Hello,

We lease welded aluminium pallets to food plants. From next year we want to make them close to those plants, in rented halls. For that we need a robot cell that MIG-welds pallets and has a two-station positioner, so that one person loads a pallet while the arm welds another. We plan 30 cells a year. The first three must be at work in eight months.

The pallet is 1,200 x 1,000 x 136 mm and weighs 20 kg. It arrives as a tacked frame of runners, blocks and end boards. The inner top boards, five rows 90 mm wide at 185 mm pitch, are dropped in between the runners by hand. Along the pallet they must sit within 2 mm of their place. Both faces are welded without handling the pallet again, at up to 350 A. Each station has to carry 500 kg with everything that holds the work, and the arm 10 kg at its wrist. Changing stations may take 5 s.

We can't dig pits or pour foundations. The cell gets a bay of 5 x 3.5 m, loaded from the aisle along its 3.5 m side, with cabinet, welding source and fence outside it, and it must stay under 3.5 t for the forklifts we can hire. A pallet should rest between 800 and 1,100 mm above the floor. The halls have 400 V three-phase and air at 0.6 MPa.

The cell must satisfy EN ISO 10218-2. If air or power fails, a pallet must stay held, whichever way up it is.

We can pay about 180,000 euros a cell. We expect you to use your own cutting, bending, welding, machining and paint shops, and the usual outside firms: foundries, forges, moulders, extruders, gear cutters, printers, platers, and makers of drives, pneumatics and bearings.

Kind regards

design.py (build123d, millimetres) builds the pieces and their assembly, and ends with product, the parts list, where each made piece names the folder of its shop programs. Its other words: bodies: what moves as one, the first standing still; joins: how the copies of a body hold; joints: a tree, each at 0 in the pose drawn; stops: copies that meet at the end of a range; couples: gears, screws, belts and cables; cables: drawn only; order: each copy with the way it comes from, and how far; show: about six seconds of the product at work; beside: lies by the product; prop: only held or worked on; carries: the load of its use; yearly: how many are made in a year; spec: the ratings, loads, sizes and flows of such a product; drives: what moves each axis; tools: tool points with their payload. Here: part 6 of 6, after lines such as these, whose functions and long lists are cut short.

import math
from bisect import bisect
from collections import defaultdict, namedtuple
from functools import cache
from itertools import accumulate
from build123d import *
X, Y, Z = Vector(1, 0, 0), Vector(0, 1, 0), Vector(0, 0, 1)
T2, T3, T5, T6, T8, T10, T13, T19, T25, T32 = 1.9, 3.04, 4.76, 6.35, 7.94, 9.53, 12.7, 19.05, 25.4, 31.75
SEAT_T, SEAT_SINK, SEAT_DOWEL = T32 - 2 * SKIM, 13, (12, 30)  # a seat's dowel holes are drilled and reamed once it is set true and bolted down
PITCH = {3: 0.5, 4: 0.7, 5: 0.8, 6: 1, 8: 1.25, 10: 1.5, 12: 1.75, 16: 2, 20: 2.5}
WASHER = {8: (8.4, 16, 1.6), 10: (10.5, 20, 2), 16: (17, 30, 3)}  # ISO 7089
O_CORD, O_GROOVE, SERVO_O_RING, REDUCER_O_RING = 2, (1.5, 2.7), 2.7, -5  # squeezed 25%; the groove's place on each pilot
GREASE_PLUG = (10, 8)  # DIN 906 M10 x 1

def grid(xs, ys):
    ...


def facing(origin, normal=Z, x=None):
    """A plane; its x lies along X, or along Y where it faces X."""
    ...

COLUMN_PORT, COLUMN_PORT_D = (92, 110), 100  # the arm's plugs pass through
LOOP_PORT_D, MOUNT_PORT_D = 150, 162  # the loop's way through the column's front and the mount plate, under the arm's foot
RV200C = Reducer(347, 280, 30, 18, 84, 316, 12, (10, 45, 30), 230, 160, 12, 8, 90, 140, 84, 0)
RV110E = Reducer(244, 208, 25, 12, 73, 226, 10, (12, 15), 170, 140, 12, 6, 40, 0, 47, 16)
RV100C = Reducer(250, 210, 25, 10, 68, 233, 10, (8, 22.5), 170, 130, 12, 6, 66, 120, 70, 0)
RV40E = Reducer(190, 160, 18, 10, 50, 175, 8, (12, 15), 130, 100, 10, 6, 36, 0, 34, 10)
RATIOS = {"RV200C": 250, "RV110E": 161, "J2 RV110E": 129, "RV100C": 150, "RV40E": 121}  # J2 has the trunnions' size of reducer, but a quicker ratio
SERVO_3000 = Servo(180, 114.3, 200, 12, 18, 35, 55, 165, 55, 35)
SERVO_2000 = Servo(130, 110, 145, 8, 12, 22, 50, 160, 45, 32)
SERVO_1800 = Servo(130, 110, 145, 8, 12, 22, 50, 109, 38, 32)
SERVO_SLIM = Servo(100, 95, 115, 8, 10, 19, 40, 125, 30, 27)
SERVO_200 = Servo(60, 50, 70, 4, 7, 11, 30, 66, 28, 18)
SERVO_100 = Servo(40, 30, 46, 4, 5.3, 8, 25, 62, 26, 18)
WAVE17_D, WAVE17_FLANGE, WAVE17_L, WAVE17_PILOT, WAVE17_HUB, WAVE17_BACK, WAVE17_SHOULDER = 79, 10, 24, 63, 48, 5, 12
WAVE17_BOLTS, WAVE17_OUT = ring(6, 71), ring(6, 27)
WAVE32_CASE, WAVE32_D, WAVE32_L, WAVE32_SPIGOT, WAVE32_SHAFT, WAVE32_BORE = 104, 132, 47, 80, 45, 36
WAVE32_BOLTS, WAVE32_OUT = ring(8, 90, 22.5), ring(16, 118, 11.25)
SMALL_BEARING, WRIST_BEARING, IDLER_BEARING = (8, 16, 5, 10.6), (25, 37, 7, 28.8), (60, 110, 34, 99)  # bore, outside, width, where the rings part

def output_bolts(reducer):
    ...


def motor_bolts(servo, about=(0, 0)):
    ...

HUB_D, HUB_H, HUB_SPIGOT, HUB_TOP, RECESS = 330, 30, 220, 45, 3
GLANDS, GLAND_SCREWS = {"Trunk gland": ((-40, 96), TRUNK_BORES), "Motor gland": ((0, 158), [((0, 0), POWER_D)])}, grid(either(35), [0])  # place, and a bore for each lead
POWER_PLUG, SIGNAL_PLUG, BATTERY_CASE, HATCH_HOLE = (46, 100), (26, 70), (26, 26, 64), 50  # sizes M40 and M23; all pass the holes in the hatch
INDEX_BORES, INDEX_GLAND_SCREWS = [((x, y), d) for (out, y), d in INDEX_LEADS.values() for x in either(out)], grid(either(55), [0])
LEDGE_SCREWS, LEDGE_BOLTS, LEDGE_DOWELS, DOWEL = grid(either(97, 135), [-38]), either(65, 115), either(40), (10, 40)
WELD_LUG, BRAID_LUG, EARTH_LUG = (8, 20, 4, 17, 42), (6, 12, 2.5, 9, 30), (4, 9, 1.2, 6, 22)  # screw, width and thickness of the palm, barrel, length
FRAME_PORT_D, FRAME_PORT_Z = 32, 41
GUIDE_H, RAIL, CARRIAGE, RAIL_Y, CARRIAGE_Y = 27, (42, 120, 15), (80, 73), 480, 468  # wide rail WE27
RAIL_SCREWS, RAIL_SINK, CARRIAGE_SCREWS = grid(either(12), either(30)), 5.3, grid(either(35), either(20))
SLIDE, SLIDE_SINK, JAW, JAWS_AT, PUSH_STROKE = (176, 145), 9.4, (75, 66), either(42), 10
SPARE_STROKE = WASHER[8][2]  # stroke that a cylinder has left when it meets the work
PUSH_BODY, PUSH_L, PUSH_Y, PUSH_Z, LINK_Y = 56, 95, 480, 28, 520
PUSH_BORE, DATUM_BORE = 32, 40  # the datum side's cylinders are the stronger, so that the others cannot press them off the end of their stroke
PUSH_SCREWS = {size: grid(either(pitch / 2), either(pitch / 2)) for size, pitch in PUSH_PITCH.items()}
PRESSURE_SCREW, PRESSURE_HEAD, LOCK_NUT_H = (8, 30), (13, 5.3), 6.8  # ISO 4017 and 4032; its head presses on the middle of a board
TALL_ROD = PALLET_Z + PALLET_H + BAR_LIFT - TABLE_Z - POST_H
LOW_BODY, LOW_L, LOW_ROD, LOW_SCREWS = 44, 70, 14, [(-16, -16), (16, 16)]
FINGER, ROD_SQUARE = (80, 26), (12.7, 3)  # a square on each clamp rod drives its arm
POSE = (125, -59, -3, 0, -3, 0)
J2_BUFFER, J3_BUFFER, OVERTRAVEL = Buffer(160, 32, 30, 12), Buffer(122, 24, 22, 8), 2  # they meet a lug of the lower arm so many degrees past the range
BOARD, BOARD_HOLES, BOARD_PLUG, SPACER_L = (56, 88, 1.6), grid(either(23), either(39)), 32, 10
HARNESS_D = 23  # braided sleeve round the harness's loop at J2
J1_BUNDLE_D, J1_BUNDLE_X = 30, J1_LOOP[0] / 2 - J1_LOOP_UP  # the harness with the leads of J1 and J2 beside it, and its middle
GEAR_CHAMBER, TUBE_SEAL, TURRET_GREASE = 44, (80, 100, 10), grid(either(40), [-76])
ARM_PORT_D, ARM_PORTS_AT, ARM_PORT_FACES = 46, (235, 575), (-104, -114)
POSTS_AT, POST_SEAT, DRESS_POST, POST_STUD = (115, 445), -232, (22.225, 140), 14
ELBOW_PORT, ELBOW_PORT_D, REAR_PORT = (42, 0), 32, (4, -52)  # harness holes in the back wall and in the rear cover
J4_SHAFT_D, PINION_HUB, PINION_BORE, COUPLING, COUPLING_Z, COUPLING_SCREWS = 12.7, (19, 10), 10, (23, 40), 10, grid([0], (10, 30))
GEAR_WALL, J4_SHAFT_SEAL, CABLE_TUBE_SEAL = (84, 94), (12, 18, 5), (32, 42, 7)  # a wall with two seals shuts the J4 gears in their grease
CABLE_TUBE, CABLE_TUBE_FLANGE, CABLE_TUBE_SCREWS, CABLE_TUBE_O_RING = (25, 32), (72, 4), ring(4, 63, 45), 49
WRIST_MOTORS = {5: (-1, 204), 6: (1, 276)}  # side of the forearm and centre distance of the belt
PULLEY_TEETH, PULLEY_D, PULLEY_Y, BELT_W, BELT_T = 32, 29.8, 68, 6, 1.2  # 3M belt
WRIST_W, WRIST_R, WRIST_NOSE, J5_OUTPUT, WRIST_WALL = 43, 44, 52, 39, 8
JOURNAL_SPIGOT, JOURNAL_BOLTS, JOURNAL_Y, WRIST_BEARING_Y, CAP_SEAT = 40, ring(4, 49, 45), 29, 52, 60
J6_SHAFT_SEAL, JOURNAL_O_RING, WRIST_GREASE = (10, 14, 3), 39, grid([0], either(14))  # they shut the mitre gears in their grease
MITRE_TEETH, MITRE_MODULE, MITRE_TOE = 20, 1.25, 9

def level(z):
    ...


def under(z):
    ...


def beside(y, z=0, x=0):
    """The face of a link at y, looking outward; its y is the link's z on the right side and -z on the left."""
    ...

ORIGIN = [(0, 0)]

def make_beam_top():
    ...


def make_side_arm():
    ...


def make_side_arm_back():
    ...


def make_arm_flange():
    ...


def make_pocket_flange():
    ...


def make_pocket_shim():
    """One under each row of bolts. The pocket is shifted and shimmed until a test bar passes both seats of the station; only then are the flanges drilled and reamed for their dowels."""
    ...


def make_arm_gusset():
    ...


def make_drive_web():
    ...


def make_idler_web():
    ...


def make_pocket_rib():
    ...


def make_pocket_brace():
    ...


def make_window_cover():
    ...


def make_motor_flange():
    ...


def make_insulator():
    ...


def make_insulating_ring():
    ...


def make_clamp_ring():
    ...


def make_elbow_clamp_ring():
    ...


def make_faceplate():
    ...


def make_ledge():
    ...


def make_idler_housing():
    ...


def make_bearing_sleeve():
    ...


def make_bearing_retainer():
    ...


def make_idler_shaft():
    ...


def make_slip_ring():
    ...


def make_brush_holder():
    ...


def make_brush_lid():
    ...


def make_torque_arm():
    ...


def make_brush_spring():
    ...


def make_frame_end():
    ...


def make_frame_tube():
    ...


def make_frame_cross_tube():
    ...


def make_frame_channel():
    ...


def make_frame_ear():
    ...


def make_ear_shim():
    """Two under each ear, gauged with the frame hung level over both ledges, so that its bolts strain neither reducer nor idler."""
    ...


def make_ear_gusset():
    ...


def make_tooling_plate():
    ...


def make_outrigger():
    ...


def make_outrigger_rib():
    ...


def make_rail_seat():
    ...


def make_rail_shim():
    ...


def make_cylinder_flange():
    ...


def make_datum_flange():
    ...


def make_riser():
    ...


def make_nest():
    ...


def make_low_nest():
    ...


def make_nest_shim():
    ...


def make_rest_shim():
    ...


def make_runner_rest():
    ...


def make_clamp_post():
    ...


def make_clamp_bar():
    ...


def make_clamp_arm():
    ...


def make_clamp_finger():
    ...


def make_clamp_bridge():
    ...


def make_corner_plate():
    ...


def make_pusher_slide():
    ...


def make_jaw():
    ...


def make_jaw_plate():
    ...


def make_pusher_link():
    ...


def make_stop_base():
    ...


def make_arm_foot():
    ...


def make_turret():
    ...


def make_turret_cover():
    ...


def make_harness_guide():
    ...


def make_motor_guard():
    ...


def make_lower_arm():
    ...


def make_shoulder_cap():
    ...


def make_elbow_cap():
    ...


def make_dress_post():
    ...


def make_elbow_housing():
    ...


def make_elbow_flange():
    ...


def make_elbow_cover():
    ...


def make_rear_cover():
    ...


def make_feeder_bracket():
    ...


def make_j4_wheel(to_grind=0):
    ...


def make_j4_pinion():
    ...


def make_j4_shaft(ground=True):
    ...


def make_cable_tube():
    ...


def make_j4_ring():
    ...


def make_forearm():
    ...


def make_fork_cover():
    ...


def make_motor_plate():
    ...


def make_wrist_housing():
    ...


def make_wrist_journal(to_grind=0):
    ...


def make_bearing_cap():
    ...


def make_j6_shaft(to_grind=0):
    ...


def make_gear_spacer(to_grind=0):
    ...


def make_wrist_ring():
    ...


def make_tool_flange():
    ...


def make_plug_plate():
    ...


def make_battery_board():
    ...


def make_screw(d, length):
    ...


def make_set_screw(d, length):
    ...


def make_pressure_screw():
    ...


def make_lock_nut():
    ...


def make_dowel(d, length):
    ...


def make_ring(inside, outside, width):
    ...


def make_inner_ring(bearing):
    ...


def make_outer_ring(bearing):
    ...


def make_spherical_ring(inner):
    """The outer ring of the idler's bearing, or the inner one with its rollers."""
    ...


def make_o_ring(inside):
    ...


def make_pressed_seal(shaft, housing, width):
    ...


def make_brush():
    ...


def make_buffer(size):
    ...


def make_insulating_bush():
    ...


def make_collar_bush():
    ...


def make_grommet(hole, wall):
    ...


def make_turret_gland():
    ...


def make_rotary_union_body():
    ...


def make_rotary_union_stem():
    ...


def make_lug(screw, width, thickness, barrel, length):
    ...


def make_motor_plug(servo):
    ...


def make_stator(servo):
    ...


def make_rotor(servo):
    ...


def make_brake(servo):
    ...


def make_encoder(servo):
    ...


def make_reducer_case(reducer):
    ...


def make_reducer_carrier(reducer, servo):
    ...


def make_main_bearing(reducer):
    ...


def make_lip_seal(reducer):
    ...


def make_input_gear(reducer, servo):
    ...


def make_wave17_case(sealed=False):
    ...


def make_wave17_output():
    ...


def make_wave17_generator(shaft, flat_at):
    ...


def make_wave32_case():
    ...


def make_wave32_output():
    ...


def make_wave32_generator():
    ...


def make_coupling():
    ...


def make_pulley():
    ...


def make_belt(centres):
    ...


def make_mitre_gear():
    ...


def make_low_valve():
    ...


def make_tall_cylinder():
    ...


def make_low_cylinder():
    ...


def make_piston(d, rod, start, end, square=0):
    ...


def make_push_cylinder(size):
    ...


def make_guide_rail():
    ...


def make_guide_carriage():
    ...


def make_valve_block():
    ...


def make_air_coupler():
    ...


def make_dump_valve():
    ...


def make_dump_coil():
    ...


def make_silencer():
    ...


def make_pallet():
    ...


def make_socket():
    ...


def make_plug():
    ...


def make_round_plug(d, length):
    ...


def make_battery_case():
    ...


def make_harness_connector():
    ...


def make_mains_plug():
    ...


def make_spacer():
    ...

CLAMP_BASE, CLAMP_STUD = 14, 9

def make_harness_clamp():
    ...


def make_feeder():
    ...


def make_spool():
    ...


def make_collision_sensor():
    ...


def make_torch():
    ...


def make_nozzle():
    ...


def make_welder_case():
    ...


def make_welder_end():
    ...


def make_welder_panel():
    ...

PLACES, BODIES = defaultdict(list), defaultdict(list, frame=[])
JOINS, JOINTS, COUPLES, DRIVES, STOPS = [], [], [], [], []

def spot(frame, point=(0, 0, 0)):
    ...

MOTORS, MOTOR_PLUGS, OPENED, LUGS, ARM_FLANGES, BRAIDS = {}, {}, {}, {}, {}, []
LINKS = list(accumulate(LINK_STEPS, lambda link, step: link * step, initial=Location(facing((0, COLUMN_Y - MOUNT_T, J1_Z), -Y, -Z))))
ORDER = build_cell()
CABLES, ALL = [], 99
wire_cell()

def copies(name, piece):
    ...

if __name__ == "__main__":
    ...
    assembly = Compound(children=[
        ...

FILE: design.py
        *copies("Beam top", make_beam_top()),  # Beam top
        *copies("Side arm back", make_side_arm_back()),  # Side arm back
        *copies("Side arm", make_side_arm()),  # Side arm
        *copies("Arm flange", make_arm_flange()),  # Arm flange
        *copies("Arm gusset", make_arm_gusset()),  # Arm gusset
        *copies("Pocket flange", make_pocket_flange()),  # Pocket flange
        *copies("Pocket shim", make_pocket_shim()),  # Pocket shim
        *copies("Drive web", make_drive_web()),  # Drive web
        *copies("Pocket rib", make_pocket_rib()),  # Pocket rib
        *copies("Pocket brace", make_pocket_brace()),  # Pocket brace
        *copies("RV110E main bearing", make_main_bearing(RV110E)),  # RV110E main bearing
        *copies("RV110E lip seal", make_lip_seal(RV110E)),  # RV110E lip seal
        *copies("RV110E carrier", make_reducer_carrier(RV110E, SERVO_1800)),  # RV110E carrier
        *copies("RV110E case", make_reducer_case(RV110E)),  # RV110E case
        *copies("O ring 205", make_o_ring(205)),  # O ring 205
        *copies("Motor flange", make_motor_flange()),  # Motor flange
        *copies("Grease plug", make_set_screw(*GREASE_PLUG)),  # Grease plug
        *copies("Servo 1800 stator", make_stator(SERVO_1800)),  # Servo 1800 stator
        *copies("Servo 1800 rotor", make_rotor(SERVO_1800)),  # Servo 1800 rotor
        *copies("Servo 1800 brake", make_brake(SERVO_1800)),  # Servo 1800 brake
        *copies("Servo 1800 encoder", make_encoder(SERVO_1800)),  # Servo 1800 encoder
        *copies("Servo 1800 plug", make_motor_plug(SERVO_1800)),  # Servo 1800 plug
        *copies("O ring 107", make_o_ring(107)),  # O ring 107
        *copies("RV110E input gear", make_input_gear(RV110E, SERVO_1800)),  # RV110E input gear
        *copies("Insulator", make_insulator()),  # Insulator
        *copies("Faceplate", make_faceplate()),  # Faceplate
        *copies("Insulating bush", make_insulating_bush()),  # Insulating bush
        *copies("Insulating pin", make_dowel(RV110E.pin, 45)),  # Insulating pin
        *copies("Insulating ring", make_insulating_ring()),  # Insulating ring
        *copies("Clamp ring", make_clamp_ring()),  # Clamp ring
        *copies("Ledge", make_ledge()),  # Ledge
        *copies("Idler web", make_idler_web()),  # Idler web
        *copies("Idler housing", make_idler_housing()),  # Idler housing
        *copies("Bearing sleeve", make_bearing_sleeve()),  # Bearing sleeve
        *copies("Idler bearing outer", make_spherical_ring(inner=False)),  # Idler bearing outer
        *copies("Idler bearing inner", make_spherical_ring(inner=True)),  # Idler bearing inner
        *copies("Bearing retainer", make_bearing_retainer()),  # Bearing retainer
        *copies("Idler shaft", make_idler_shaft()),  # Idler shaft
        *copies("Slip ring", make_slip_ring()),  # Slip ring
        *copies("Brush holder", make_brush_holder()),  # Brush holder
        *copies("Brush spring", make_brush_spring()),  # Brush spring
        *copies("Brush", make_brush()),  # Brush
        *copies("Brush lid", make_brush_lid()),  # Brush lid
        *copies("Rotary union body", make_rotary_union_body()),  # Rotary union body
        *copies("Rotary union stem", make_rotary_union_stem()),  # Rotary union stem
        *copies("Torque arm", make_torque_arm()),  # Torque arm
        *copies("Weld lug", make_lug(*WELD_LUG)),  # Weld lug
        *copies("Braid lug", make_lug(*BRAID_LUG)),  # Braid lug
        *copies("Frame end", make_frame_end()),  # Frame end
        *copies("Frame tube", make_frame_tube()),  # Frame tube
        *copies("Frame cross tube", make_frame_cross_tube()),  # Frame cross tube
        *copies("Frame channel", make_frame_channel()),  # Frame channel
        *copies("Frame ear", make_frame_ear()),  # Frame ear
        *copies("Ear gusset", make_ear_gusset()),  # Ear gusset
        *copies("Ear shim", make_ear_shim()),  # Ear shim
        *copies("Tooling plate", make_tooling_plate()),  # Tooling plate
        *copies("Outrigger rib", make_outrigger_rib()),  # Outrigger rib
        *copies("Outrigger", make_outrigger()),  # Outrigger
        *copies("Rail shim", make_rail_shim()),  # Rail shim
        *copies("Rail seat", make_rail_seat()),  # Rail seat
        *copies("Collar bush", make_collar_bush()),  # Collar bush
        *copies("Insulating dowel", make_dowel(*SEAT_DOWEL)),  # Insulating dowel
        *copies("Cylinder flange", make_cylinder_flange()),  # Cylinder flange
        *copies("Guide rail", make_guide_rail()),  # Guide rail
        *copies("Guide carriage", make_guide_carriage()),  # Guide carriage
        *copies("Push cylinder", make_push_cylinder(PUSH_BORE)),  # Push cylinder
        *copies("Push piston", make_piston(PUSH_BORE, 16, -60, LINK_Y - PUSH_Y - SPARE_STROKE)),  # Push piston
        *copies("Datum flange", make_datum_flange()),  # Datum flange
        *copies("Datum cylinder", make_push_cylinder(DATUM_BORE)),  # Datum cylinder
        *copies("Datum piston", make_piston(DATUM_BORE, 16, -60, LINK_Y - PUSH_Y - SPARE_STROKE)),  # Datum piston
        *copies("Pusher slide", make_pusher_slide()),  # Pusher slide
        *copies("Jaw", make_jaw()),  # Jaw
        *copies("Jaw plate", make_jaw_plate()),  # Jaw plate
        *copies("Pusher link", make_pusher_link()),  # Pusher link
        *copies("Corner plate", make_corner_plate()),  # Corner plate
        *copies("Low cylinder", make_low_cylinder()),  # Low cylinder
        *copies("Low valve", make_low_valve()),  # Low valve
        *copies("Low piston", make_piston(32, 16, 10, LOW_L + LOW_ROD, ROD_SQUARE[1])),  # Low piston
        *copies("Washer M8", make_ring(*WASHER[8])),  # Washer M8
        *copies("Washer M10", make_ring(*WASHER[10])),  # Washer M10
        *copies("Washer M16", make_ring(*WASHER[16])),  # Washer M16
        *copies("Grommet 32", make_grommet(FRAME_PORT_D, T13)),  # Grommet 32
        *copies("Valve block", make_valve_block()),  # Valve block
        *copies("Riser", make_riser()),  # Riser
        *copies("Nest", make_nest()),  # Nest
        *copies("Low nest", make_low_nest()),  # Low nest
        *copies("Nest shim", make_nest_shim()),  # Nest shim
        *copies("Rest shim", make_rest_shim()),  # Rest shim
        *copies("Runner rest", make_runner_rest()),  # Runner rest
        *copies("Clamp post", make_clamp_post()),  # Clamp post
        *copies("Tall cylinder", make_tall_cylinder()),  # Tall cylinder
        *copies("Tall piston", make_piston(50, 20, 10, TALL_ROD, ROD_SQUARE[1])),  # Tall piston
        *copies("Stop base", make_stop_base()),  # Stop base
        *copies("Clamp bridge", make_clamp_bridge()),  # Clamp bridge
        *copies("Clamp finger", make_clamp_finger()),  # Clamp finger
        *copies("Clamp arm", make_clamp_arm()),  # Clamp arm
        *copies("Clamp bar", make_clamp_bar()),  # Clamp bar
        *copies("Pressure screw", make_pressure_screw()),  # Pressure screw
        *copies("Lock nut", make_lock_nut()),  # Lock nut
        *copies("Dowel", make_dowel(*DOWEL)),  # Dowel
        *copies("Dowel 4x12", make_dowel(4, 12)),  # Dowel 4x12
        *copies("Dowel 10x35", make_dowel(10, 35)),  # Dowel 10x35
        *copies("Dowel 12x24", make_dowel(12, 24)),  # Dowel 12x24
        *copies("Dowel 12x30", make_dowel(*SEAT_DOWEL)),  # Dowel 12x30
        *copies("Dowel 12x140", make_dowel(12, 140)),  # Dowel 12x140
        *copies("Dowel 16x35", make_dowel(16, 35)),  # Dowel 16x35
        *copies("Pallet", make_pallet()),  # Pallet
        *copies("Turret", make_turret()),  # Turret
        *copies("Tube seal", make_pressed_seal(*TUBE_SEAL)),  # Tube seal
        *copies("Grommet 46", make_grommet(ARM_PORT_D, 17)),  # Grommet 46
        *copies("Turret gland", make_turret_gland()),  # Turret gland
        *copies("Harness clamp", make_harness_clamp()),  # Harness clamp
        *copies("RV100C main bearing", make_main_bearing(RV100C)),  # RV100C main bearing
        *copies("RV100C lip seal", make_lip_seal(RV100C)),  # RV100C lip seal
        *copies("RV100C carrier", make_reducer_carrier(RV100C, SERVO_1800)),  # RV100C carrier
        *copies("RV100C case", make_reducer_case(RV100C)),  # RV100C case
        *copies("O ring 207", make_o_ring(207)),  # O ring 207
        *copies("Arm foot", make_arm_foot()),  # Arm foot
        *copies("RV100C input gear", make_input_gear(RV100C, SERVO_1800)),  # RV100C input gear
        *copies("Turret cover", make_turret_cover()),  # Turret cover
        *copies("Motor guard", make_motor_guard()),  # Motor guard
        *copies("Shoulder buffer", make_buffer(J2_BUFFER)),  # Shoulder buffer
        *copies("Harness guide", make_harness_guide()),  # Harness guide
        *copies("Plug plate", make_plug_plate()),  # Plug plate
        *copies("Spacer", make_spacer()),  # Spacer
        *copies("Battery board", make_battery_board()),  # Battery board
        *copies("Socket", make_socket()),  # Socket
        *copies("Plug", make_plug()),  # Plug
        *copies("J2 RV110E main bearing", make_main_bearing(RV110E)),  # J2 RV110E main bearing
        *copies("J2 RV110E lip seal", make_lip_seal(RV110E)),  # J2 RV110E lip seal
        *copies("J2 RV110E carrier", make_reducer_carrier(RV110E, SERVO_2000)),  # J2 RV110E carrier
        *copies("J2 RV110E case", make_reducer_case(RV110E)),  # J2 RV110E case
        *copies("J2 RV110E input gear", make_input_gear(RV110E, SERVO_2000)),  # J2 RV110E input gear
        *copies("Servo 2000 stator", make_stator(SERVO_2000)),  # Servo 2000 stator
        *copies("Servo 2000 rotor", make_rotor(SERVO_2000)),  # Servo 2000 rotor
        *copies("Servo 2000 brake", make_brake(SERVO_2000)),  # Servo 2000 brake
        *copies("Servo 2000 encoder", make_encoder(SERVO_2000)),  # Servo 2000 encoder
        *copies("Servo 2000 plug", make_motor_plug(SERVO_2000)),  # Servo 2000 plug
        *copies("Lower arm", make_lower_arm()),  # Lower arm
        *copies("Shoulder cap", make_shoulder_cap()),  # Shoulder cap
        *copies("Dress post", make_dress_post()),  # Dress post
        *copies("Elbow housing", make_elbow_housing()),  # Elbow housing
        *copies("Elbow buffer", make_buffer(J3_BUFFER)),  # Elbow buffer
        *copies("Cable tube", make_cable_tube()),  # Cable tube
        *copies("Cable tube seal", make_pressed_seal(*CABLE_TUBE_SEAL)),  # Cable tube seal
        *copies("J4 shaft seal", make_pressed_seal(*J4_SHAFT_SEAL)),  # J4 shaft seal
        *copies("O ring 49", make_o_ring(49)),  # O ring 49
        *copies("O ring 101", make_o_ring(101)),  # O ring 101
        *copies("O ring 136", make_o_ring(136)),  # O ring 136
        *copies("Harness connector", make_harness_connector()),  # Harness connector
        *copies("J4 ring", make_j4_ring()),  # J4 ring
        *copies("Wave 32 generator", make_wave32_generator()),  # Wave 32 generator
        *copies("Wave 32 output", make_wave32_output()),  # Wave 32 output
        *copies("Wave 32 case", make_wave32_case()),  # Wave 32 case
        *copies("Small bearing outer", make_outer_ring(SMALL_BEARING)),  # Small bearing outer
        *copies("Small bearing inner", make_inner_ring(SMALL_BEARING)),  # Small bearing inner
        *copies("J4 wheel", make_j4_wheel()),  # J4 wheel
        *copies("Servo 200 stator", make_stator(SERVO_200)),  # Servo 200 stator
        *copies("Servo 200 rotor", make_rotor(SERVO_200)),  # Servo 200 rotor
        *copies("Servo 200 brake", make_brake(SERVO_200)),  # Servo 200 brake
        *copies("Servo 200 encoder", make_encoder(SERVO_200)),  # Servo 200 encoder
        *copies("Servo 200 plug", make_motor_plug(SERVO_200)),  # Servo 200 plug
        *copies("Coupling", make_coupling()),  # Coupling
        *copies("J4 shaft", make_j4_shaft()),  # J4 shaft
        *copies("J4 pinion", make_j4_pinion()),  # J4 pinion
        *copies("Elbow flange", make_elbow_flange()),  # Elbow flange
        *copies("Slim servo stator", make_stator(SERVO_SLIM)),  # Slim servo stator
        *copies("Slim servo rotor", make_rotor(SERVO_SLIM)),  # Slim servo rotor
        *copies("Slim servo brake", make_brake(SERVO_SLIM)),  # Slim servo brake
        *copies("Slim servo encoder", make_encoder(SERVO_SLIM)),  # Slim servo encoder
        *copies("Slim servo plug", make_motor_plug(SERVO_SLIM)),  # Slim servo plug
        *copies("O ring 92", make_o_ring(92)),  # O ring 92
        *copies("RV40E input gear", make_input_gear(RV40E, SERVO_SLIM)),  # RV40E input gear
        *copies("RV40E main bearing", make_main_bearing(RV40E)),  # RV40E main bearing
        *copies("RV40E lip seal", make_lip_seal(RV40E)),  # RV40E lip seal
        *copies("RV40E carrier", make_reducer_carrier(RV40E, SERVO_SLIM)),  # RV40E carrier
        *copies("RV40E case", make_reducer_case(RV40E)),  # RV40E case
        *copies("O ring 157", make_o_ring(157)),  # O ring 157
        *copies("Rear cover", make_rear_cover()),  # Rear cover
        *copies("Elbow cover", make_elbow_cover()),  # Elbow cover
        *copies("Feeder bracket", make_feeder_bracket()),  # Feeder bracket
        *copies("Feeder", make_feeder()),  # Feeder
        *copies("Spool", make_spool()),  # Spool
        *copies("Elbow cap", make_elbow_cap()),  # Elbow cap
        *copies("Elbow clamp ring", make_elbow_clamp_ring()),  # Elbow clamp ring
        *copies("Forearm", make_forearm()),  # Forearm
        *copies("Wrist housing", make_wrist_housing()),  # Wrist housing
        *copies("J5 wave generator", make_wave17_generator(18, 8.2)),  # J5 wave generator
        *copies("J5 wave output", make_wave17_output()),  # J5 wave output
        *copies("J5 wave case", make_wave17_case()),  # J5 wave case
        *copies("Wrist journal", make_wrist_journal()),  # Wrist journal
        *copies("J6 shaft", make_j6_shaft()),  # J6 shaft
        *copies("J6 shaft seal", make_pressed_seal(*J6_SHAFT_SEAL)),  # J6 shaft seal
        *copies("O ring 37", make_o_ring(37)),  # O ring 37
        *copies("O ring 45", make_o_ring(45)),  # O ring 45
        *copies("Mitre gear", make_mitre_gear()),  # Mitre gear
        *copies("Gear spacer", make_gear_spacer()),  # Gear spacer
        *copies("Bearing cap", make_bearing_cap()),  # Bearing cap
        *copies("Wrist bearing outer", make_outer_ring(WRIST_BEARING)),  # Wrist bearing outer
        *copies("Wrist bearing inner", make_inner_ring(WRIST_BEARING)),  # Wrist bearing inner
        *copies("J6 wave generator", make_wave17_generator(WRIST_NOSE - MITRE_TOE - 1, WRIST_NOSE - JOURNAL_Y + 6)),  # J6 wave generator
        *copies("J6 wave output", make_wave17_output()),  # J6 wave output
        *copies("J6 wave case", make_wave17_case(sealed=True)),  # J6 wave case
        *copies("Wrist ring", make_wrist_ring()),  # Wrist ring
        *copies("Tool flange", make_tool_flange()),  # Tool flange
        *copies("Pulley", make_pulley()),  # Pulley
        *copies("Motor plate", make_motor_plate()),  # Motor plate
        *copies("Servo 100 stator", make_stator(SERVO_100)),  # Servo 100 stator
        *copies("Servo 100 rotor", make_rotor(SERVO_100)),  # Servo 100 rotor
        *copies("Servo 100 brake", make_brake(SERVO_100)),  # Servo 100 brake
        *copies("Servo 100 encoder", make_encoder(SERVO_100)),  # Servo 100 encoder
        *copies("Servo 100 plug", make_motor_plug(SERVO_100)),  # Servo 100 plug
        *copies("J5 belt", make_belt(WRIST_MOTORS[5][1])),  # J5 belt
        *copies("Fork cover", make_fork_cover()),  # Fork cover
        *copies("J6 belt", make_belt(WRIST_MOTORS[6][1])),  # J6 belt
        *copies("Collision sensor", make_collision_sensor()),  # Collision sensor
        *copies("Torch", make_torch()),  # Torch
        *copies("Nozzle", make_nozzle()),  # Nozzle
        *copies("Welder end", make_welder_end()),  # Welder end
        *copies("Welder case", make_welder_case()),  # Welder case
        *copies("Welder panel", make_welder_panel()),  # Welder panel
        *copies("Window cover", make_window_cover()),  # Window cover
        *copies("Lead plug", make_plug()),  # Lead plug
        *copies("Power plug", make_round_plug(*POWER_PLUG)),  # Power plug
        *copies("Signal plug", make_round_plug(*SIGNAL_PLUG)),  # Signal plug
        *copies("Battery case", make_battery_case()),  # Battery case
        *copies("Air coupler", make_air_coupler()),  # Air coupler
        *copies("Mains plug", make_mains_plug()),  # Mains plug
        *copies("Gas coupler", make_air_coupler()),  # Gas coupler
        *copies("Dump valve", make_dump_valve()),  # Dump valve
        *copies("Dump coil", make_dump_coil()),  # Dump coil
        *copies("Silencer", make_silencer()),  # Silencer
        *copies("Set screw M3x5", make_set_screw(3, 5)),  # Set screw M3x5
        *copies("Screw M3x6", make_screw(3, 6)),  # Screw M3x6
        *copies("Screw M3x10", make_screw(3, 10)),  # Screw M3x10
        *copies("Screw M4x6", make_screw(4, 6)),  # Screw M4x6
        *copies("Set screw M4x5", make_set_screw(4, 5)),  # Set screw M4x5
        *copies("Set screw M4x6", make_set_screw(4, 6)),  # Set screw M4x6
        *copies("Screw M4x8", make_screw(4, 8)),  # Screw M4x8
        *copies("Screw M4x10", make_screw(4, 10)),  # Screw M4x10
        *copies("Screw M4x12", make_screw(4, 12)),  # Screw M4x12
        *copies("Screw M4x16", make_screw(4, 16)),  # Screw M4x16
        *copies("Screw M4x20", make_screw(4, 20)),  # Screw M4x20
        *copies("Screw M4x25", make_screw(4, 25)),  # Screw M4x25

        *copies("Screw M4x60", make_screw(4, 60)),  # Screw M4x60
        *copies("Set screw M5x8", make_set_screw(5, 8)),  # Set screw M5x8
        *copies("Screw M5x12", make_screw(5, 12)),  # Screw M5x12
        *copies("Screw M5x16", make_screw(5, 16)),  # Screw M5x16
        *copies("Screw M5x20", make_screw(5, 20)),  # Screw M5x20
        *copies("Screw M5x25", make_screw(5, 25)),  # Screw M5x25
        *copies("Screw M5x30", make_screw(5, 30)),  # Screw M5x30
        *copies("Screw M5x40", make_screw(5, 40)),  # Screw M5x40
        *copies("Screw M5x55", make_screw(5, 55)),  # Screw M5x55
        *copies("Screw M6x12", make_screw(6, 12)),  # Screw M6x12
        *copies("Screw M6x16", make_screw(6, 16)),  # Screw M6x16
        *copies("Screw M6x20", make_screw(6, 20)),  # Screw M6x20
        *copies("Screw M6x30", make_screw(6, 30)),  # Screw M6x30
        *copies("Screw M6x60", make_screw(6, 60)),  # Screw M6x60
        *copies("Screw M6x120", make_screw(6, 120)),  # Screw M6x120
        *copies("Screw M8x16", make_screw(8, 16)),  # Screw M8x16
        *copies("Screw M8x20", make_screw(8, 20)),  # Screw M8x20
        *copies("Screw M8x25", make_screw(8, 25)),  # Screw M8x25
        *copies("Screw M8x30", make_screw(8, 30)),  # Screw M8x30
        *copies("Screw M8x50", make_screw(8, 50)),  # Screw M8x50
        *copies("Screw M10x16", make_screw(10, 16)),  # Screw M10x16
        *copies("Screw M10x30", make_screw(10, 30)),  # Screw M10x30
        *copies("Screw M10x35", make_screw(10, 35)),  # Screw M10x35
        *copies("Screw M10x45", make_screw(10, 45)),  # Screw M10x45
        *copies("Screw M10x60", make_screw(10, 60)),  # Screw M10x60
        *copies("Screw M10x70", make_screw(10, 70)),  # Screw M10x70
        *copies("Screw M10x150", make_screw(10, 150)),  # Screw M10x150
        *copies("Screw M12x35", make_screw(12, 35)),  # Screw M12x35
        *copies("Screw M12x40", make_screw(12, 40)),  # Screw M12x40
        *copies("Screw M12x45", make_screw(12, 45)),  # Screw M12x45
        *copies("Screw M12x55", make_screw(12, 55)),  # Screw M12x55
        *copies("Screw M12x60", make_screw(12, 60)),  # Screw M12x60
        *copies("Screw M12x80", make_screw(12, 80)),  # Screw M12x80
        *copies("Screw M16x40", make_screw(16, 40)),  # Screw M16x40
        *copies("Screw M16x50", make_screw(16, 50)),  # Screw M16x50
        *copies("Screw M16x55", make_screw(16, 55)),  # Screw M16x55
    ])


def made(material, finish, *names, **more):
    return {name: {"folder": name.lower().replace(" ", "_"), "material": material, "finish": finish, **more} for name in names}


def bought(name, finish, material, grams, threads=()):
    return {"bought": name, "finish": finish, "material": material, "grams": grams, **({"threads": threads} if threads else {})}


def female(on, points, d, depth):
    return [{"male": False, "d": d, "pitch": PITCH[d], "from": spot(Location(on), (*p, 0)), "to": spot(Location(on), (*p, -depth))} for p in points]


def male(d, length, start=0):
    return [{"male": True, "d": d, "pitch": PITCH[d], "from": [0, 0, -start], "to": [0, 0, -length]}]


def servo_pieces(kind, servo, watts, torque, top_speed, grams):
    name = f"AC servo motor {watts} W 200 V {torque} N m, up to {top_speed} rpm, flange {servo.frame}, with 24 V brake, absolute encoder and two keyed plugs"
    shaft_end = female(level(servo.reach), ORIGIN, 6, 16) if servo.frame > 60 else ()
    return {f"{kind} stator": bought(name, BLACK, "aluminium", round(0.6 * grams)), f"{kind} rotor": bought(name, "steel", "steel", round(0.22 * grams), shaft_end),
            f"{kind} brake": bought(name, BLACK, "steel", round(0.15 * grams)), f"{kind} encoder": bought(name, BLACK, "aluminium", round(0.03 * grams)),
            f"{kind} plug": bought(name, "zinc steel", "aluminium", round(0.004 * grams))}


def reducer_pieces(size, reducer, case, carrier, bearing, gear):
    name = "hollow " * bool(reducer.offset) + f"cycloidal reducer {size.split()[-1]}, ratio {RATIOS[size]}, with input gear and angular-contact main bearings"
    motor_seat = female(under(-reducer.seat), motor_bolts(SERVO_3000, (reducer.offset, 0)), SERVO_3000.screw, 22) if reducer is RV200C else ()
    return {f"{size} case": bought(name, BLACKENED, "steel", case, motor_seat),
            f"{size} carrier": bought(name, "steel", "steel", carrier, female(level(reducer.length), output_bolts(reducer), reducer.out_screw, 21)),
            f"{size} main bearing": bought(name, "chrome", "steel", bearing), f"{size} lip seal": bought(name, "black rubber", "rubber NBR", 30),
            f"{size} input gear": bought(name, "steel", "steel", gear)}


def wave17_pieces(axis, ratio):
    name = f"strain wave reducer size 17, ratio {ratio}, with shouldered input shaft in its own bearings, and crossed-roller bearing"
    return {f"{axis} wave case": bought(name, BLACKENED, "steel", 330), f"{axis} wave generator": bought(name, "steel", "steel", 90),
            f"{axis} wave output": bought(name, BLACKENED, "steel", 190, female(level(WAVE17_L), WAVE17_OUT, 5, 9.5))}


def cylinder_pieces(kind, name, grams, rod_end, threads=()):
    return {f"{kind} cylinder": bought(name, "aluminium", "aluminium", round(0.65 * grams), threads),
            f"{kind} piston": bought(name, "chrome", "steel", round(0.35 * grams), female(level(rod_end), ORIGIN, 8, 16))}


def taught(*angles):
    return {f"J{k}": angle - drawn for k, (angle, drawn) in enumerate(zip(angles, POSE), 1)}


LOADING = {joint: value for joint, value in OPENED.items() if joint.startswith("E2")}
STEEL, C45, BAR_ALU, CAST_ALU = "mild steel S235", "steel C45", "aluminium 6061-T6", "aluminium A356"
GREY, IVORY, ORANGE, RED, BLACK, BLUE, BLACKENED = "#41474c paint", "#e2e2cc paint", "#e8860f paint", "#cf2b38 paint", "#1b1c1e paint", "#2a6aa8 paint", "blackened steel"
WAVE32, GUIDE = "hollow strain wave reducer size 32, ratio 30, with crossed-roller bearing", "wide linear guide WE27"
CONNECTOR, FEEDER_SET = "heavy-duty keyed modular connector size 10 B, socket and plug", "wire feeder 24 V 90 W, four U-groove rolls, with spool"
TORCH_SET, WELDER_SET = "push-pull MIG torch 350 A with mount", "pulse MIG welding power source 400 V 350 A, with two-channel safety stop input"
LOW_CLAMP = "pneumatic swing clamp cylinder, bore 32, with reed switches, and pilot-operated check valve with hand release and push-in fittings on its ports"
DUMP_SET = "spring-return shut-off and dump valve G1/4, 24 V 3 W, with spool switch, twin outlet and silencers"
UNION_SET = "rotary union for air, 6 mm passage, with gold-contact slip ring of six ways, 2 A, push-in fittings for 8 mm hose and keyed sockets"

product = {
    "name": "Robot welding cell with H-frame positioner",
    "yearly": 30,
    "pieces": {
        **made(STEEL, GREY, "Base side", "Base end", "Cross beam", "Deck", "Column deck", "Base foot", "Foot gusset", "Housing pad", "Column pad"),
        **made(STEEL, IVORY, "Column foot", "Column front", "Column back", "Column side", "Column cap", "Rear gusset", "Side gusset", "Mount bar", "Mount plate"),
        **made(STEEL, IVORY, "Housing foot", "Housing wall", "Housing end", "Housing arch", "Service hatch", "Housing rib", "Housing bar", "Housing top"),
        **made(STEEL, IVORY, "Beam top", "Beam bottom", "Beam web", "Diaphragm", "Hub doubler", "Beam hub", "Side arm", "Side arm back", "Arm flange", "Arm gusset"),
        **made(STEEL, IVORY, "Pocket flange", "Drive web", "Idler web", "Pocket rib", "Pocket brace", "Plug plate", "Turret cover", "Motor guard"),
        **made(STEEL, "steel", "Pocket shim", "Ear shim", "Nest shim", "Rest shim", "Packer"),
        **made(STEEL, ORANGE, "Frame end", "Frame tube", "Frame cross tube", "Frame channel", "Frame ear", "Ear gusset", "Outrigger", "Outrigger rib"),
        **made(STEEL, "#6b6540 paint", "Tooling plate"),
        **made(STEEL, RED, "Window cover", "Clamp bridge", "Cylinder flange", "Datum flange"),
        **made(STEEL, BLACKENED, "Faceplate", "Motor flange", "Ledge", "Idler housing", "Riser", "Nest", "Low nest", "Runner rest", "Clamp post", "Clamp finger", "Corner plate"),
        **made(C45, BLACKENED, "Clamp bar", "Clamp arm", "Clamp ring", "Elbow clamp ring"),
        **made(STEEL, BLACKENED, "Rail seat", "Pusher slide", "Jaw", "Jaw plate", "Pusher link", "Stop base", "Motor plate", "Bearing retainer"),
        **made(C45, "steel", "Idler shaft", "J4 wheel", "J4 pinion", "J4 shaft", "J6 shaft", "Gear spacer", "Wrist journal", "Tool flange"),
        **made(C45, "zinc steel", "Dress post", threads=male(8, POST_STUD, 2.5)),
        **made("copper", "copper", "Slip ring", "Brush lid"),
        **made("phenolic laminate", "#4a2e1a plastic", "Insulator", "Insulating ring", "Bearing sleeve", "Brush holder", "Torque arm", "Rail shim"),
        **made("spring steel", "steel", "Brush spring"),
        **made("ductile iron", IVORY, "Arm foot"),
        **made(CAST_ALU, IVORY, "Turret"),  # aluminium like the lower arm, since only the router takes their size
        **made(CAST_ALU, IVORY, "Lower arm", threads=female(beside(POST_SEAT), grid([0], POSTS_AT), 8, 18)),
        **made(CAST_ALU, IVORY, "Elbow housing", "Forearm", "Wrist housing"),
        **made(BAR_ALU, IVORY, "J4 ring", "Wrist ring"),
        **made(BAR_ALU, "aluminium", "Elbow flange", "Bearing cap", "Cable tube"),
        **made(BAR_ALU, GREY, "Feeder bracket"),
        **made("PA12", IVORY, "Shoulder cap", "Elbow cap", "Elbow cover", "Rear cover", "Fork cover", "Harness guide"),  # sintered, since moulds don't pay at this number
        **made("FR4", "green plastic", "Battery board"),
        # Screws are class 12.9; in the arm, the drives and the fixtures they go in with thread-locking compound, which is not listed as a join
        **{name: {"bought": "ISO4762 " + name.split()[-1], "finish": "zinc steel" if name[7] in "345" else BLACKENED} for name in PLACES if name.startswith("Screw")},
        **{name: {"bought": "ISO4026 " + name.split()[-1]} for name in PLACES if name.startswith("Set screw")},
        "Dowel": {"bought": "ISO2338 10x40"},
        **{name: {"bought": "ISO2338 " + name.split()[-1]} for name in PLACES if name.startswith("Dowel ")},
        **{f"Washer M{d}": {"bought": f"ISO7089 M{d}"} for d in WASHER},
        "Pressure screw": {"bought": "ISO4017 M{}x{}".format(*PRESSURE_SCREW), "finish": BLACKENED},
        "Lock nut": {"bought": f"ISO4032 M{PRESSURE_SCREW[0]}", "finish": BLACKENED},
        "Collar bush": bought("insulating collar bush for M10, glass-epoxy", "#b9b67a plastic", "FR4", 3),
        "Insulating dowel": bought("ground glass-epoxy pin {} x {}".format(*SEAT_DOWEL), "#b9b67a plastic", "FR4", 6),
        "Insulating bush": bought("insulating sleeve for M12, glass-epoxy", "#b9b67a plastic", "FR4", 3),
        "Insulating pin": bought("ground glass-epoxy pin 16 x 45", "#b9b67a plastic", "FR4", 16),
        "Brush": bought("copper-graphite earthing brush 25 x 40, 200 A, with braid", "#6b4a38 plastic", "copper-graphite", 210),
        **{f"{place} buffer": bought(f"polyurethane stop buffer {size.d} x {size.length} on a steel core", "black rubber", "steel", grams)
           for place, size, grams in (("Shoulder", J2_BUFFER, 80), ("Elbow", J3_BUFFER, 35))},
        "Grease plug": bought("taper screw plug DIN 906 M10 x 1, coated with sealant", "zinc steel", "steel", 4, [{**male(*GREASE_PLUG)[0], "pitch": 1}]),
        **servo_pieces("Servo 3000", SERVO_3000, 3000, 14.3, 3000, 19000),
        **servo_pieces("Servo 2000", SERVO_2000, 2000, 9.55, 5000, 11000),
        **servo_pieces("Servo 1800", SERVO_1800, 1800, 8.6, 5000, 9200),
        **servo_pieces("Slim servo", SERVO_SLIM, 1500, 4.77, 5000, 5600),
        **servo_pieces("Servo 200", SERVO_200, 200, 0.64, 6000, 1300),
        **servo_pieces("Servo 100", SERVO_100, 100, 0.32, 6000, 650),
        **reducer_pieces("RV200C", RV200C, 39000, 31000, 600, 540),
        **reducer_pieces("RV110E", RV110E, 5000, 10900, 400, 700),
        **reducer_pieces("J2 RV110E", RV110E, 5000, 10900, 400, 700),
        **reducer_pieces("RV100C", RV100C, 6000, 13800, 420, 360),
        **reducer_pieces("RV40E", RV40E, 2200, 6000, 350, 370),
        **{name: {"bought": f"ORING {name.split()[-1]}x{O_CORD}"} for name in PLACES if name.startswith("O ring")},
        **{name: bought("radial shaft seal {} x {} x {}".format(*size), "black rubber", "rubber NBR", grams)
           for name, size, grams in (("Tube seal", TUBE_SEAL, 35), ("Cable tube seal", CABLE_TUBE_SEAL, 7), ("J4 shaft seal", J4_SHAFT_SEAL, 1.5), ("J6 shaft seal", J6_SHAFT_SEAL, 0.5))},
        **{f"Grommet {d}": bought(f"cable grommet for a {d} mm hole", "black rubber", "rubber NBR", grams) for d, grams in ((ELBOW_PORT_D, 8), (ARM_PORT_D, 14), (COLUMN_PORT_D, 24), (LOOP_PORT_D, 36))},
        **{name: bought(f"split cable gland with flange and strain relief, {len(leads)}-hole insert", "black plastic", "PA6", 60) for name, (_, leads) in GLANDS.items()},
        "Index gland": bought(f"split cable gland with long flange and strain relief, {len(INDEX_BORES)}-hole insert", "black plastic", "PA6", 70),
        "Turret gland": bought(f"split strain-relief grommet for a {ARM_PORT_D} mm hole and a {HARNESS_D} mm bundle", "black rubber", "rubber NBR", 20),
        "Harness clamp": bought(f"rubber-lined hinged cable clamp {J1_BUNDLE_D} with M8 stud", "black plastic", "PA6", 20, male(8, CLAMP_STUD)),
        "Rotary union body": bought(UNION_SET, "aluminium", "aluminium", 70),
        "Rotary union stem": bought(UNION_SET, BLACKENED, "steel", 130),
        "Weld lug": bought("cable lug 70 mm2, M8", "copper", "copper", 40),
        "Braid lug": bought("cable lug 25 mm2, M6", "copper", "copper", 11),
        "Earth lug": bought("earth ring terminal 4 mm2, M4, with toothed face", "zinc steel", "copper", 3),
        **wave17_pieces("J5", 100),
        **wave17_pieces("J6", 50),
        "Wave 32 case": bought(WAVE32, BLACKENED, "steel", 1250, female(under(0), WAVE32_BOLTS, 5, 10)),
        "Wave 32 output": bought(WAVE32, BLACKENED, "steel", 1250, female(level(WAVE32_L), WAVE32_OUT, 5, 10) + female(level(WAVE32_L + RECESS), CABLE_TUBE_SCREWS, 4, 7.5)),
        "Wave 32 generator": bought(WAVE32, "steel", "steel", 650),
        **{f"Small bearing {part}": {"bought": "BEARING 688"} for part in ("inner", "outer")},
        **{f"Wrist bearing {part}": {"bought": "BEARING 6805"} for part in ("inner", "outer")},
        **{f"Idler bearing {part}": bought("sealed spherical roller bearing BS2-2212-2RS, 60 x 110 x 34", "steel", "steel", grams) for part, grams in (("inner", 800), ("outer", 500))},
        "Coupling": bought("rigid shaft coupling, bore 11", "steel", "steel", 100, female(facing((COUPLING[0] / 2, 0, 0), X), COUPLING_SCREWS, 4, 6.3)),
        "Pulley": bought("timing pulley 3M, 32 teeth, two flanges, bore 8", "aluminium", "aluminium", 16, female(facing((9, 0, 3.2), X), ORIGIN, 3, 5.3)),
        **{f"J{k} belt": bought(f"timing belt {2 * centres + 3 * PULLEY_TEETH}-3M-{BELT_W}", "black rubber", "rubber CR", 9) for k, (_, centres) in WRIST_MOTORS.items()},
        "Mitre gear": bought("hardened mitre gear, module 1.25, 20 teeth, bore 8", "steel", "steel", 35, female(facing((9, 0, JOURNAL_Y - 6), X), ORIGIN, 3, 5.3)),
        **cylinder_pieces("Tall", "pneumatic swing clamp cylinder, bore 50, with reed switches, and pilot-operated check valve with hand release and push-in fittings on its ports", 1000, TALL_ROD),
        **cylinder_pieces("Low", LOW_CLAMP, 430, LOW_L + LOW_ROD, female(level(LOW_L), LOW_SCREWS, 5, LOW_L)),
        "Low valve": bought(LOW_CLAMP, "aluminium", "aluminium", 45),
        **cylinder_pieces("Push", f"pneumatic cylinder, bore {PUSH_BORE}, stroke {PUSH_STROKE}, with reed switches", 800, LINK_Y - PUSH_Y, female(Plane.XY, PUSH_SCREWS[PUSH_BORE], 6, 16)),
        **cylinder_pieces("Datum", f"pneumatic cylinder, bore {DATUM_BORE}, stroke {PUSH_STROKE}, with reed switches", 900, LINK_Y - PUSH_Y, female(Plane.XY, PUSH_SCREWS[DATUM_BORE], 6, 16)),
        "Guide rail": bought(f"rail of a {GUIDE}, {RAIL[1]} long", "steel", "steel", 560),
        "Guide carriage": bought(f"ball carriage of a {GUIDE}", BLACKENED, "steel", 440, female(level(GUIDE_H), CARRIAGE_SCREWS, 6, GUIDE_H - 4)),
        "Valve block": bought("valve terminal 24 V 4 W, four exhaust-centre 5/3 valves with pilot-operated check valves in all outlets, hand release and pressure switch", "aluminium", "aluminium", 1200),
        "Regulator": bought("filter regulator G1/4 with gauge", "#55585c paint", "aluminium", 450),
        "Socket": bought(CONNECTOR, "#8f9498 paint", "aluminium", 180),
        "Plug": bought(CONNECTOR, "#8f9498 paint", "aluminium", 260),
        "Lead plug": bought("heavy-duty keyed cable plug size 10 B, for the control cabinet", "#8f9498 paint", "aluminium", 260),
        "Air coupler": bought("air line plug DN 7.2 for 8 mm hose", "brass", "brass", 40),
        "Gas coupler": bought("shielding gas hose plug for 8 mm hose", "brass", "brass", 40),
        "Mains plug": bought("mains plug IEC 60309 400 V 32 A, three poles and earth", "#b5282c plastic", "PA6", 230),
        "Dump valve": bought(DUMP_SET, "aluminium", "aluminium", 260),
        "Dump coil": bought(DUMP_SET, "black plastic", "PA6", 90),
        "Silencer": bought(DUMP_SET, "#e0662a plastic", "PP", 6),
        "Power plug": bought("keyed M40 power plug, 70 A, for the control cabinet", "zinc steel", "zinc", 420),
        "Signal plug": bought("keyed M23 signal plug, 12 poles, for the control cabinet", "zinc steel", "zinc", 110),
        "Battery case": bought("encoder back-up case in the lead, with 3.6 V cell, diode and fuse", "black plastic", "ABS", 35),
        "Harness connector": bought("keyed round connector pair, 37 poles of 5 A, with cable clamps, on a bracket", "#8f9498 paint", "aluminium", 90),
        "Spacer": bought("hexagon spacer M3x10, male and female", "brass", "brass", 2, female(level(SPACER_L), ORIGIN, 3, 6) + male(3, 4.5)),
        "Conduit clamp": bought("conduit clamp 48 with M8 stud", "black plastic", "PA6", 25, male(8, CLAMP_STUD)),
        "Feeder": bought(FEEDER_SET, BLUE, "steel", 6000),
        "Spool": bought(FEEDER_SET, "black plastic", "PS", 2300),
        "Collision sensor": bought("torch collision sensor 24 V", BLACK, "aluminium", 700, female(level(95), ORIGIN, 8, 16)),
        "Torch": bought(TORCH_SET, "black plastic", "PA6-GF30", 1700),
        "Nozzle": bought(TORCH_SET, "chrome", "copper", 110),
        "Welder case": bought(WELDER_SET, BLUE, "steel", 47000),
        "Welder end": bought(WELDER_SET, "#34373a plastic", "ABS", 1300),
        "Welder panel": bought(WELDER_SET, "#d8dadc plastic", "ABS", 400),
        "Pallet": {**bought("aluminium pallet 1200 x 1000, the work", "aluminium", "aluminium", 20000), "prop": True},
    },
    "bodies": BODIES,
    "joins": JOINS,
    "joints": JOINTS,  # each axis has its own whole range; the controller's zones keep the arm off column, H-frame and work, and within the slack of its torch cable
    "stops": STOPS,
    "couples": COUPLES,
    # Motor torque x ratio x efficiency, or the reducer's rating where that is less
    # On the wall J1 lifts the arm: the controller sets the ramps of J1 and J2 by the pose, within the 2,450 N m that the J1 reducer bears in torque and in tilt
    "drives": [{"joint": axis, "by": MOTORS[axis], "rated": rated, "peak": peak, "speed": speed, "brake": True, **({"with": "J5"} if axis == "J6" else {})}
               for axis, rated, peak, speed in (("J1", 980, 2450, 190), ("J2", 980, 2690, 205), ("J3", 410, 1030, 210), ("J4", 40, 100, 400), ("J5", 22, 54, 360), ("J6", 11, 33, 610),
                                                ("E1", 1960, 4900, 52), ("E2", 1070, 2690, 120), ("E3", 1070, 2690, 120))] + DRIVES,
    "tools": [{"on": "Tool flange-1", "at": spot(LINKS[6]), "payload_kg": 10}],
    "carries": [{"on": [f"Tooling plate-{k}"], "newtons": 1560} for k in (1, 2)],  # 500 kg a station, less the fixture
    # The control cabinet is left out; each lead to it ends in a plug of its own, each earth wire in a lug. Its rails, each with a breaker behind the isolator:
    #   200 V 3-phase 30 A from its transformer: nine servo amplifiers; peak 45 A for J1, J2, E2 and E3, 32 A for J3, 56 A for E1, 6 A for J4, 3 A for J5 and J6
    #   24 V 10 A from its power supply: a relay output for each of the nine brakes, the two valve terminals, the dump valve, the reed switches and the collision sensor
    #   5 V 3 A from the amplifiers: the nine encoders. With the power off, the board in the arm's foot keeps the count of J1 to J6, and a cell in its lead that of each of E1 to E3
    # Each motor has a lead for power and brake (4 mm2 for the positioner, 2.5 for J1 to J3, 0.5 for the wrist) and a lead for its encoder.
    # The elbow's connector takes only the 3 A leads of J5 and J6 and three encoder leads, 33 poles; the power leads of J1 to J4 run unbroken from the foot to their motors' plugs.
    # Base, H-frame and arm each have an earth wire with a screw of its own; each motor is earthed through its lead.
    # Each valve terminal has one bus lead, which also brings its switches back to the cabinet; the reed switches' own leads follow the air tubes and are not drawn
    # Bus and air cross E2 and E3 in the rotary union of each idler shaft: two of its ways carry the 24 V, three the bus and one its screen.
    # All leads and hoses that cross J1 and E1 are torsion-rated robot types; they hang free between their two holds, which are closed with the axis at the middle of its range.
    # The power source takes 400 V 25 A from a socket fused at 32 A. The dress pack carries its 350 A, the argon, and 24 V for feeder, torch motor and collision sensor.
    # The weld current returns through nests and rests, or through a slide and its 70 mm2 braid, to the fixture's frame and tooling plate;
    # then through the 70 mm2 strap, idler faceplate and shaft, slip ring, two brushes, their braids and the lid. The faces on this way are kept bare.
    # Each rail seat, with its guide and cylinder, is insulated from the frame, and both ends of each trunnion from the H-frame, so no rolling bearing and no earth wire carries any of it.
    # Stop buttons on the cabinet and at the loading station, and the station's light curtain, go to the cabinet's two-channel safety relay; they stand with the site's fence.
    # It opens the two contactors before the amplifiers, lets all brakes fall, and cuts the 24 V of all valve coils: the dump valve vents the supply, and the check valves stop each cylinder where it is.
    # Two more of its contacts open the power source's safety stop input, through a lead of their own: that cuts the arc and the supply of feeder and torch motor, whatever the start signal does.
    # The clamps close only on a two-hand start. While the curtain is broken, E1 and the near trunnion are in safe torque off; the ranges of all axes are safety-rated soft limits.
    "cables": CABLES,
    "order": ORDER,
    "show": [{"move": {**taught(60, -50, 90, -20, 30, 0), **LOADING}, "seconds": 1},
             {"move": taught(55, -46, 107, -45, 70, 90), "seconds": 0.4},
             {"move": taught(39.4, -36.1, 102.4, -34, 56, 75), "seconds": 0.3},
             *({"move": taught(*point), "seconds": 0.5, "steady": True} for point in ((10.8, -45.3, 106.4, -3, 53, 25), (-23.6, -43, 105.5, 34, 60, -25), (-46.9, -30.5, 99.3, 53, 70, -75))),
             {"move": {**taught(-40, -62, 95, 30, 30, 0), **dict.fromkeys(LOADING, 0)}, "seconds": 0.6},
             {"move": {"E2": 180, "E3": 180}, "seconds": 1.5},
             {"move": {"E1": 180, "E2": 0, "E3": 0}, "seconds": 3.5}],
    "beside": ["Window cover-2", "Welder case-1", "Welder end-1", "Welder end-2", "Welder panel-1"],  # the power source stands on the floor, tied to the cell by its cables
    "spec": {"volts": 400, "grams": 3100000},
}
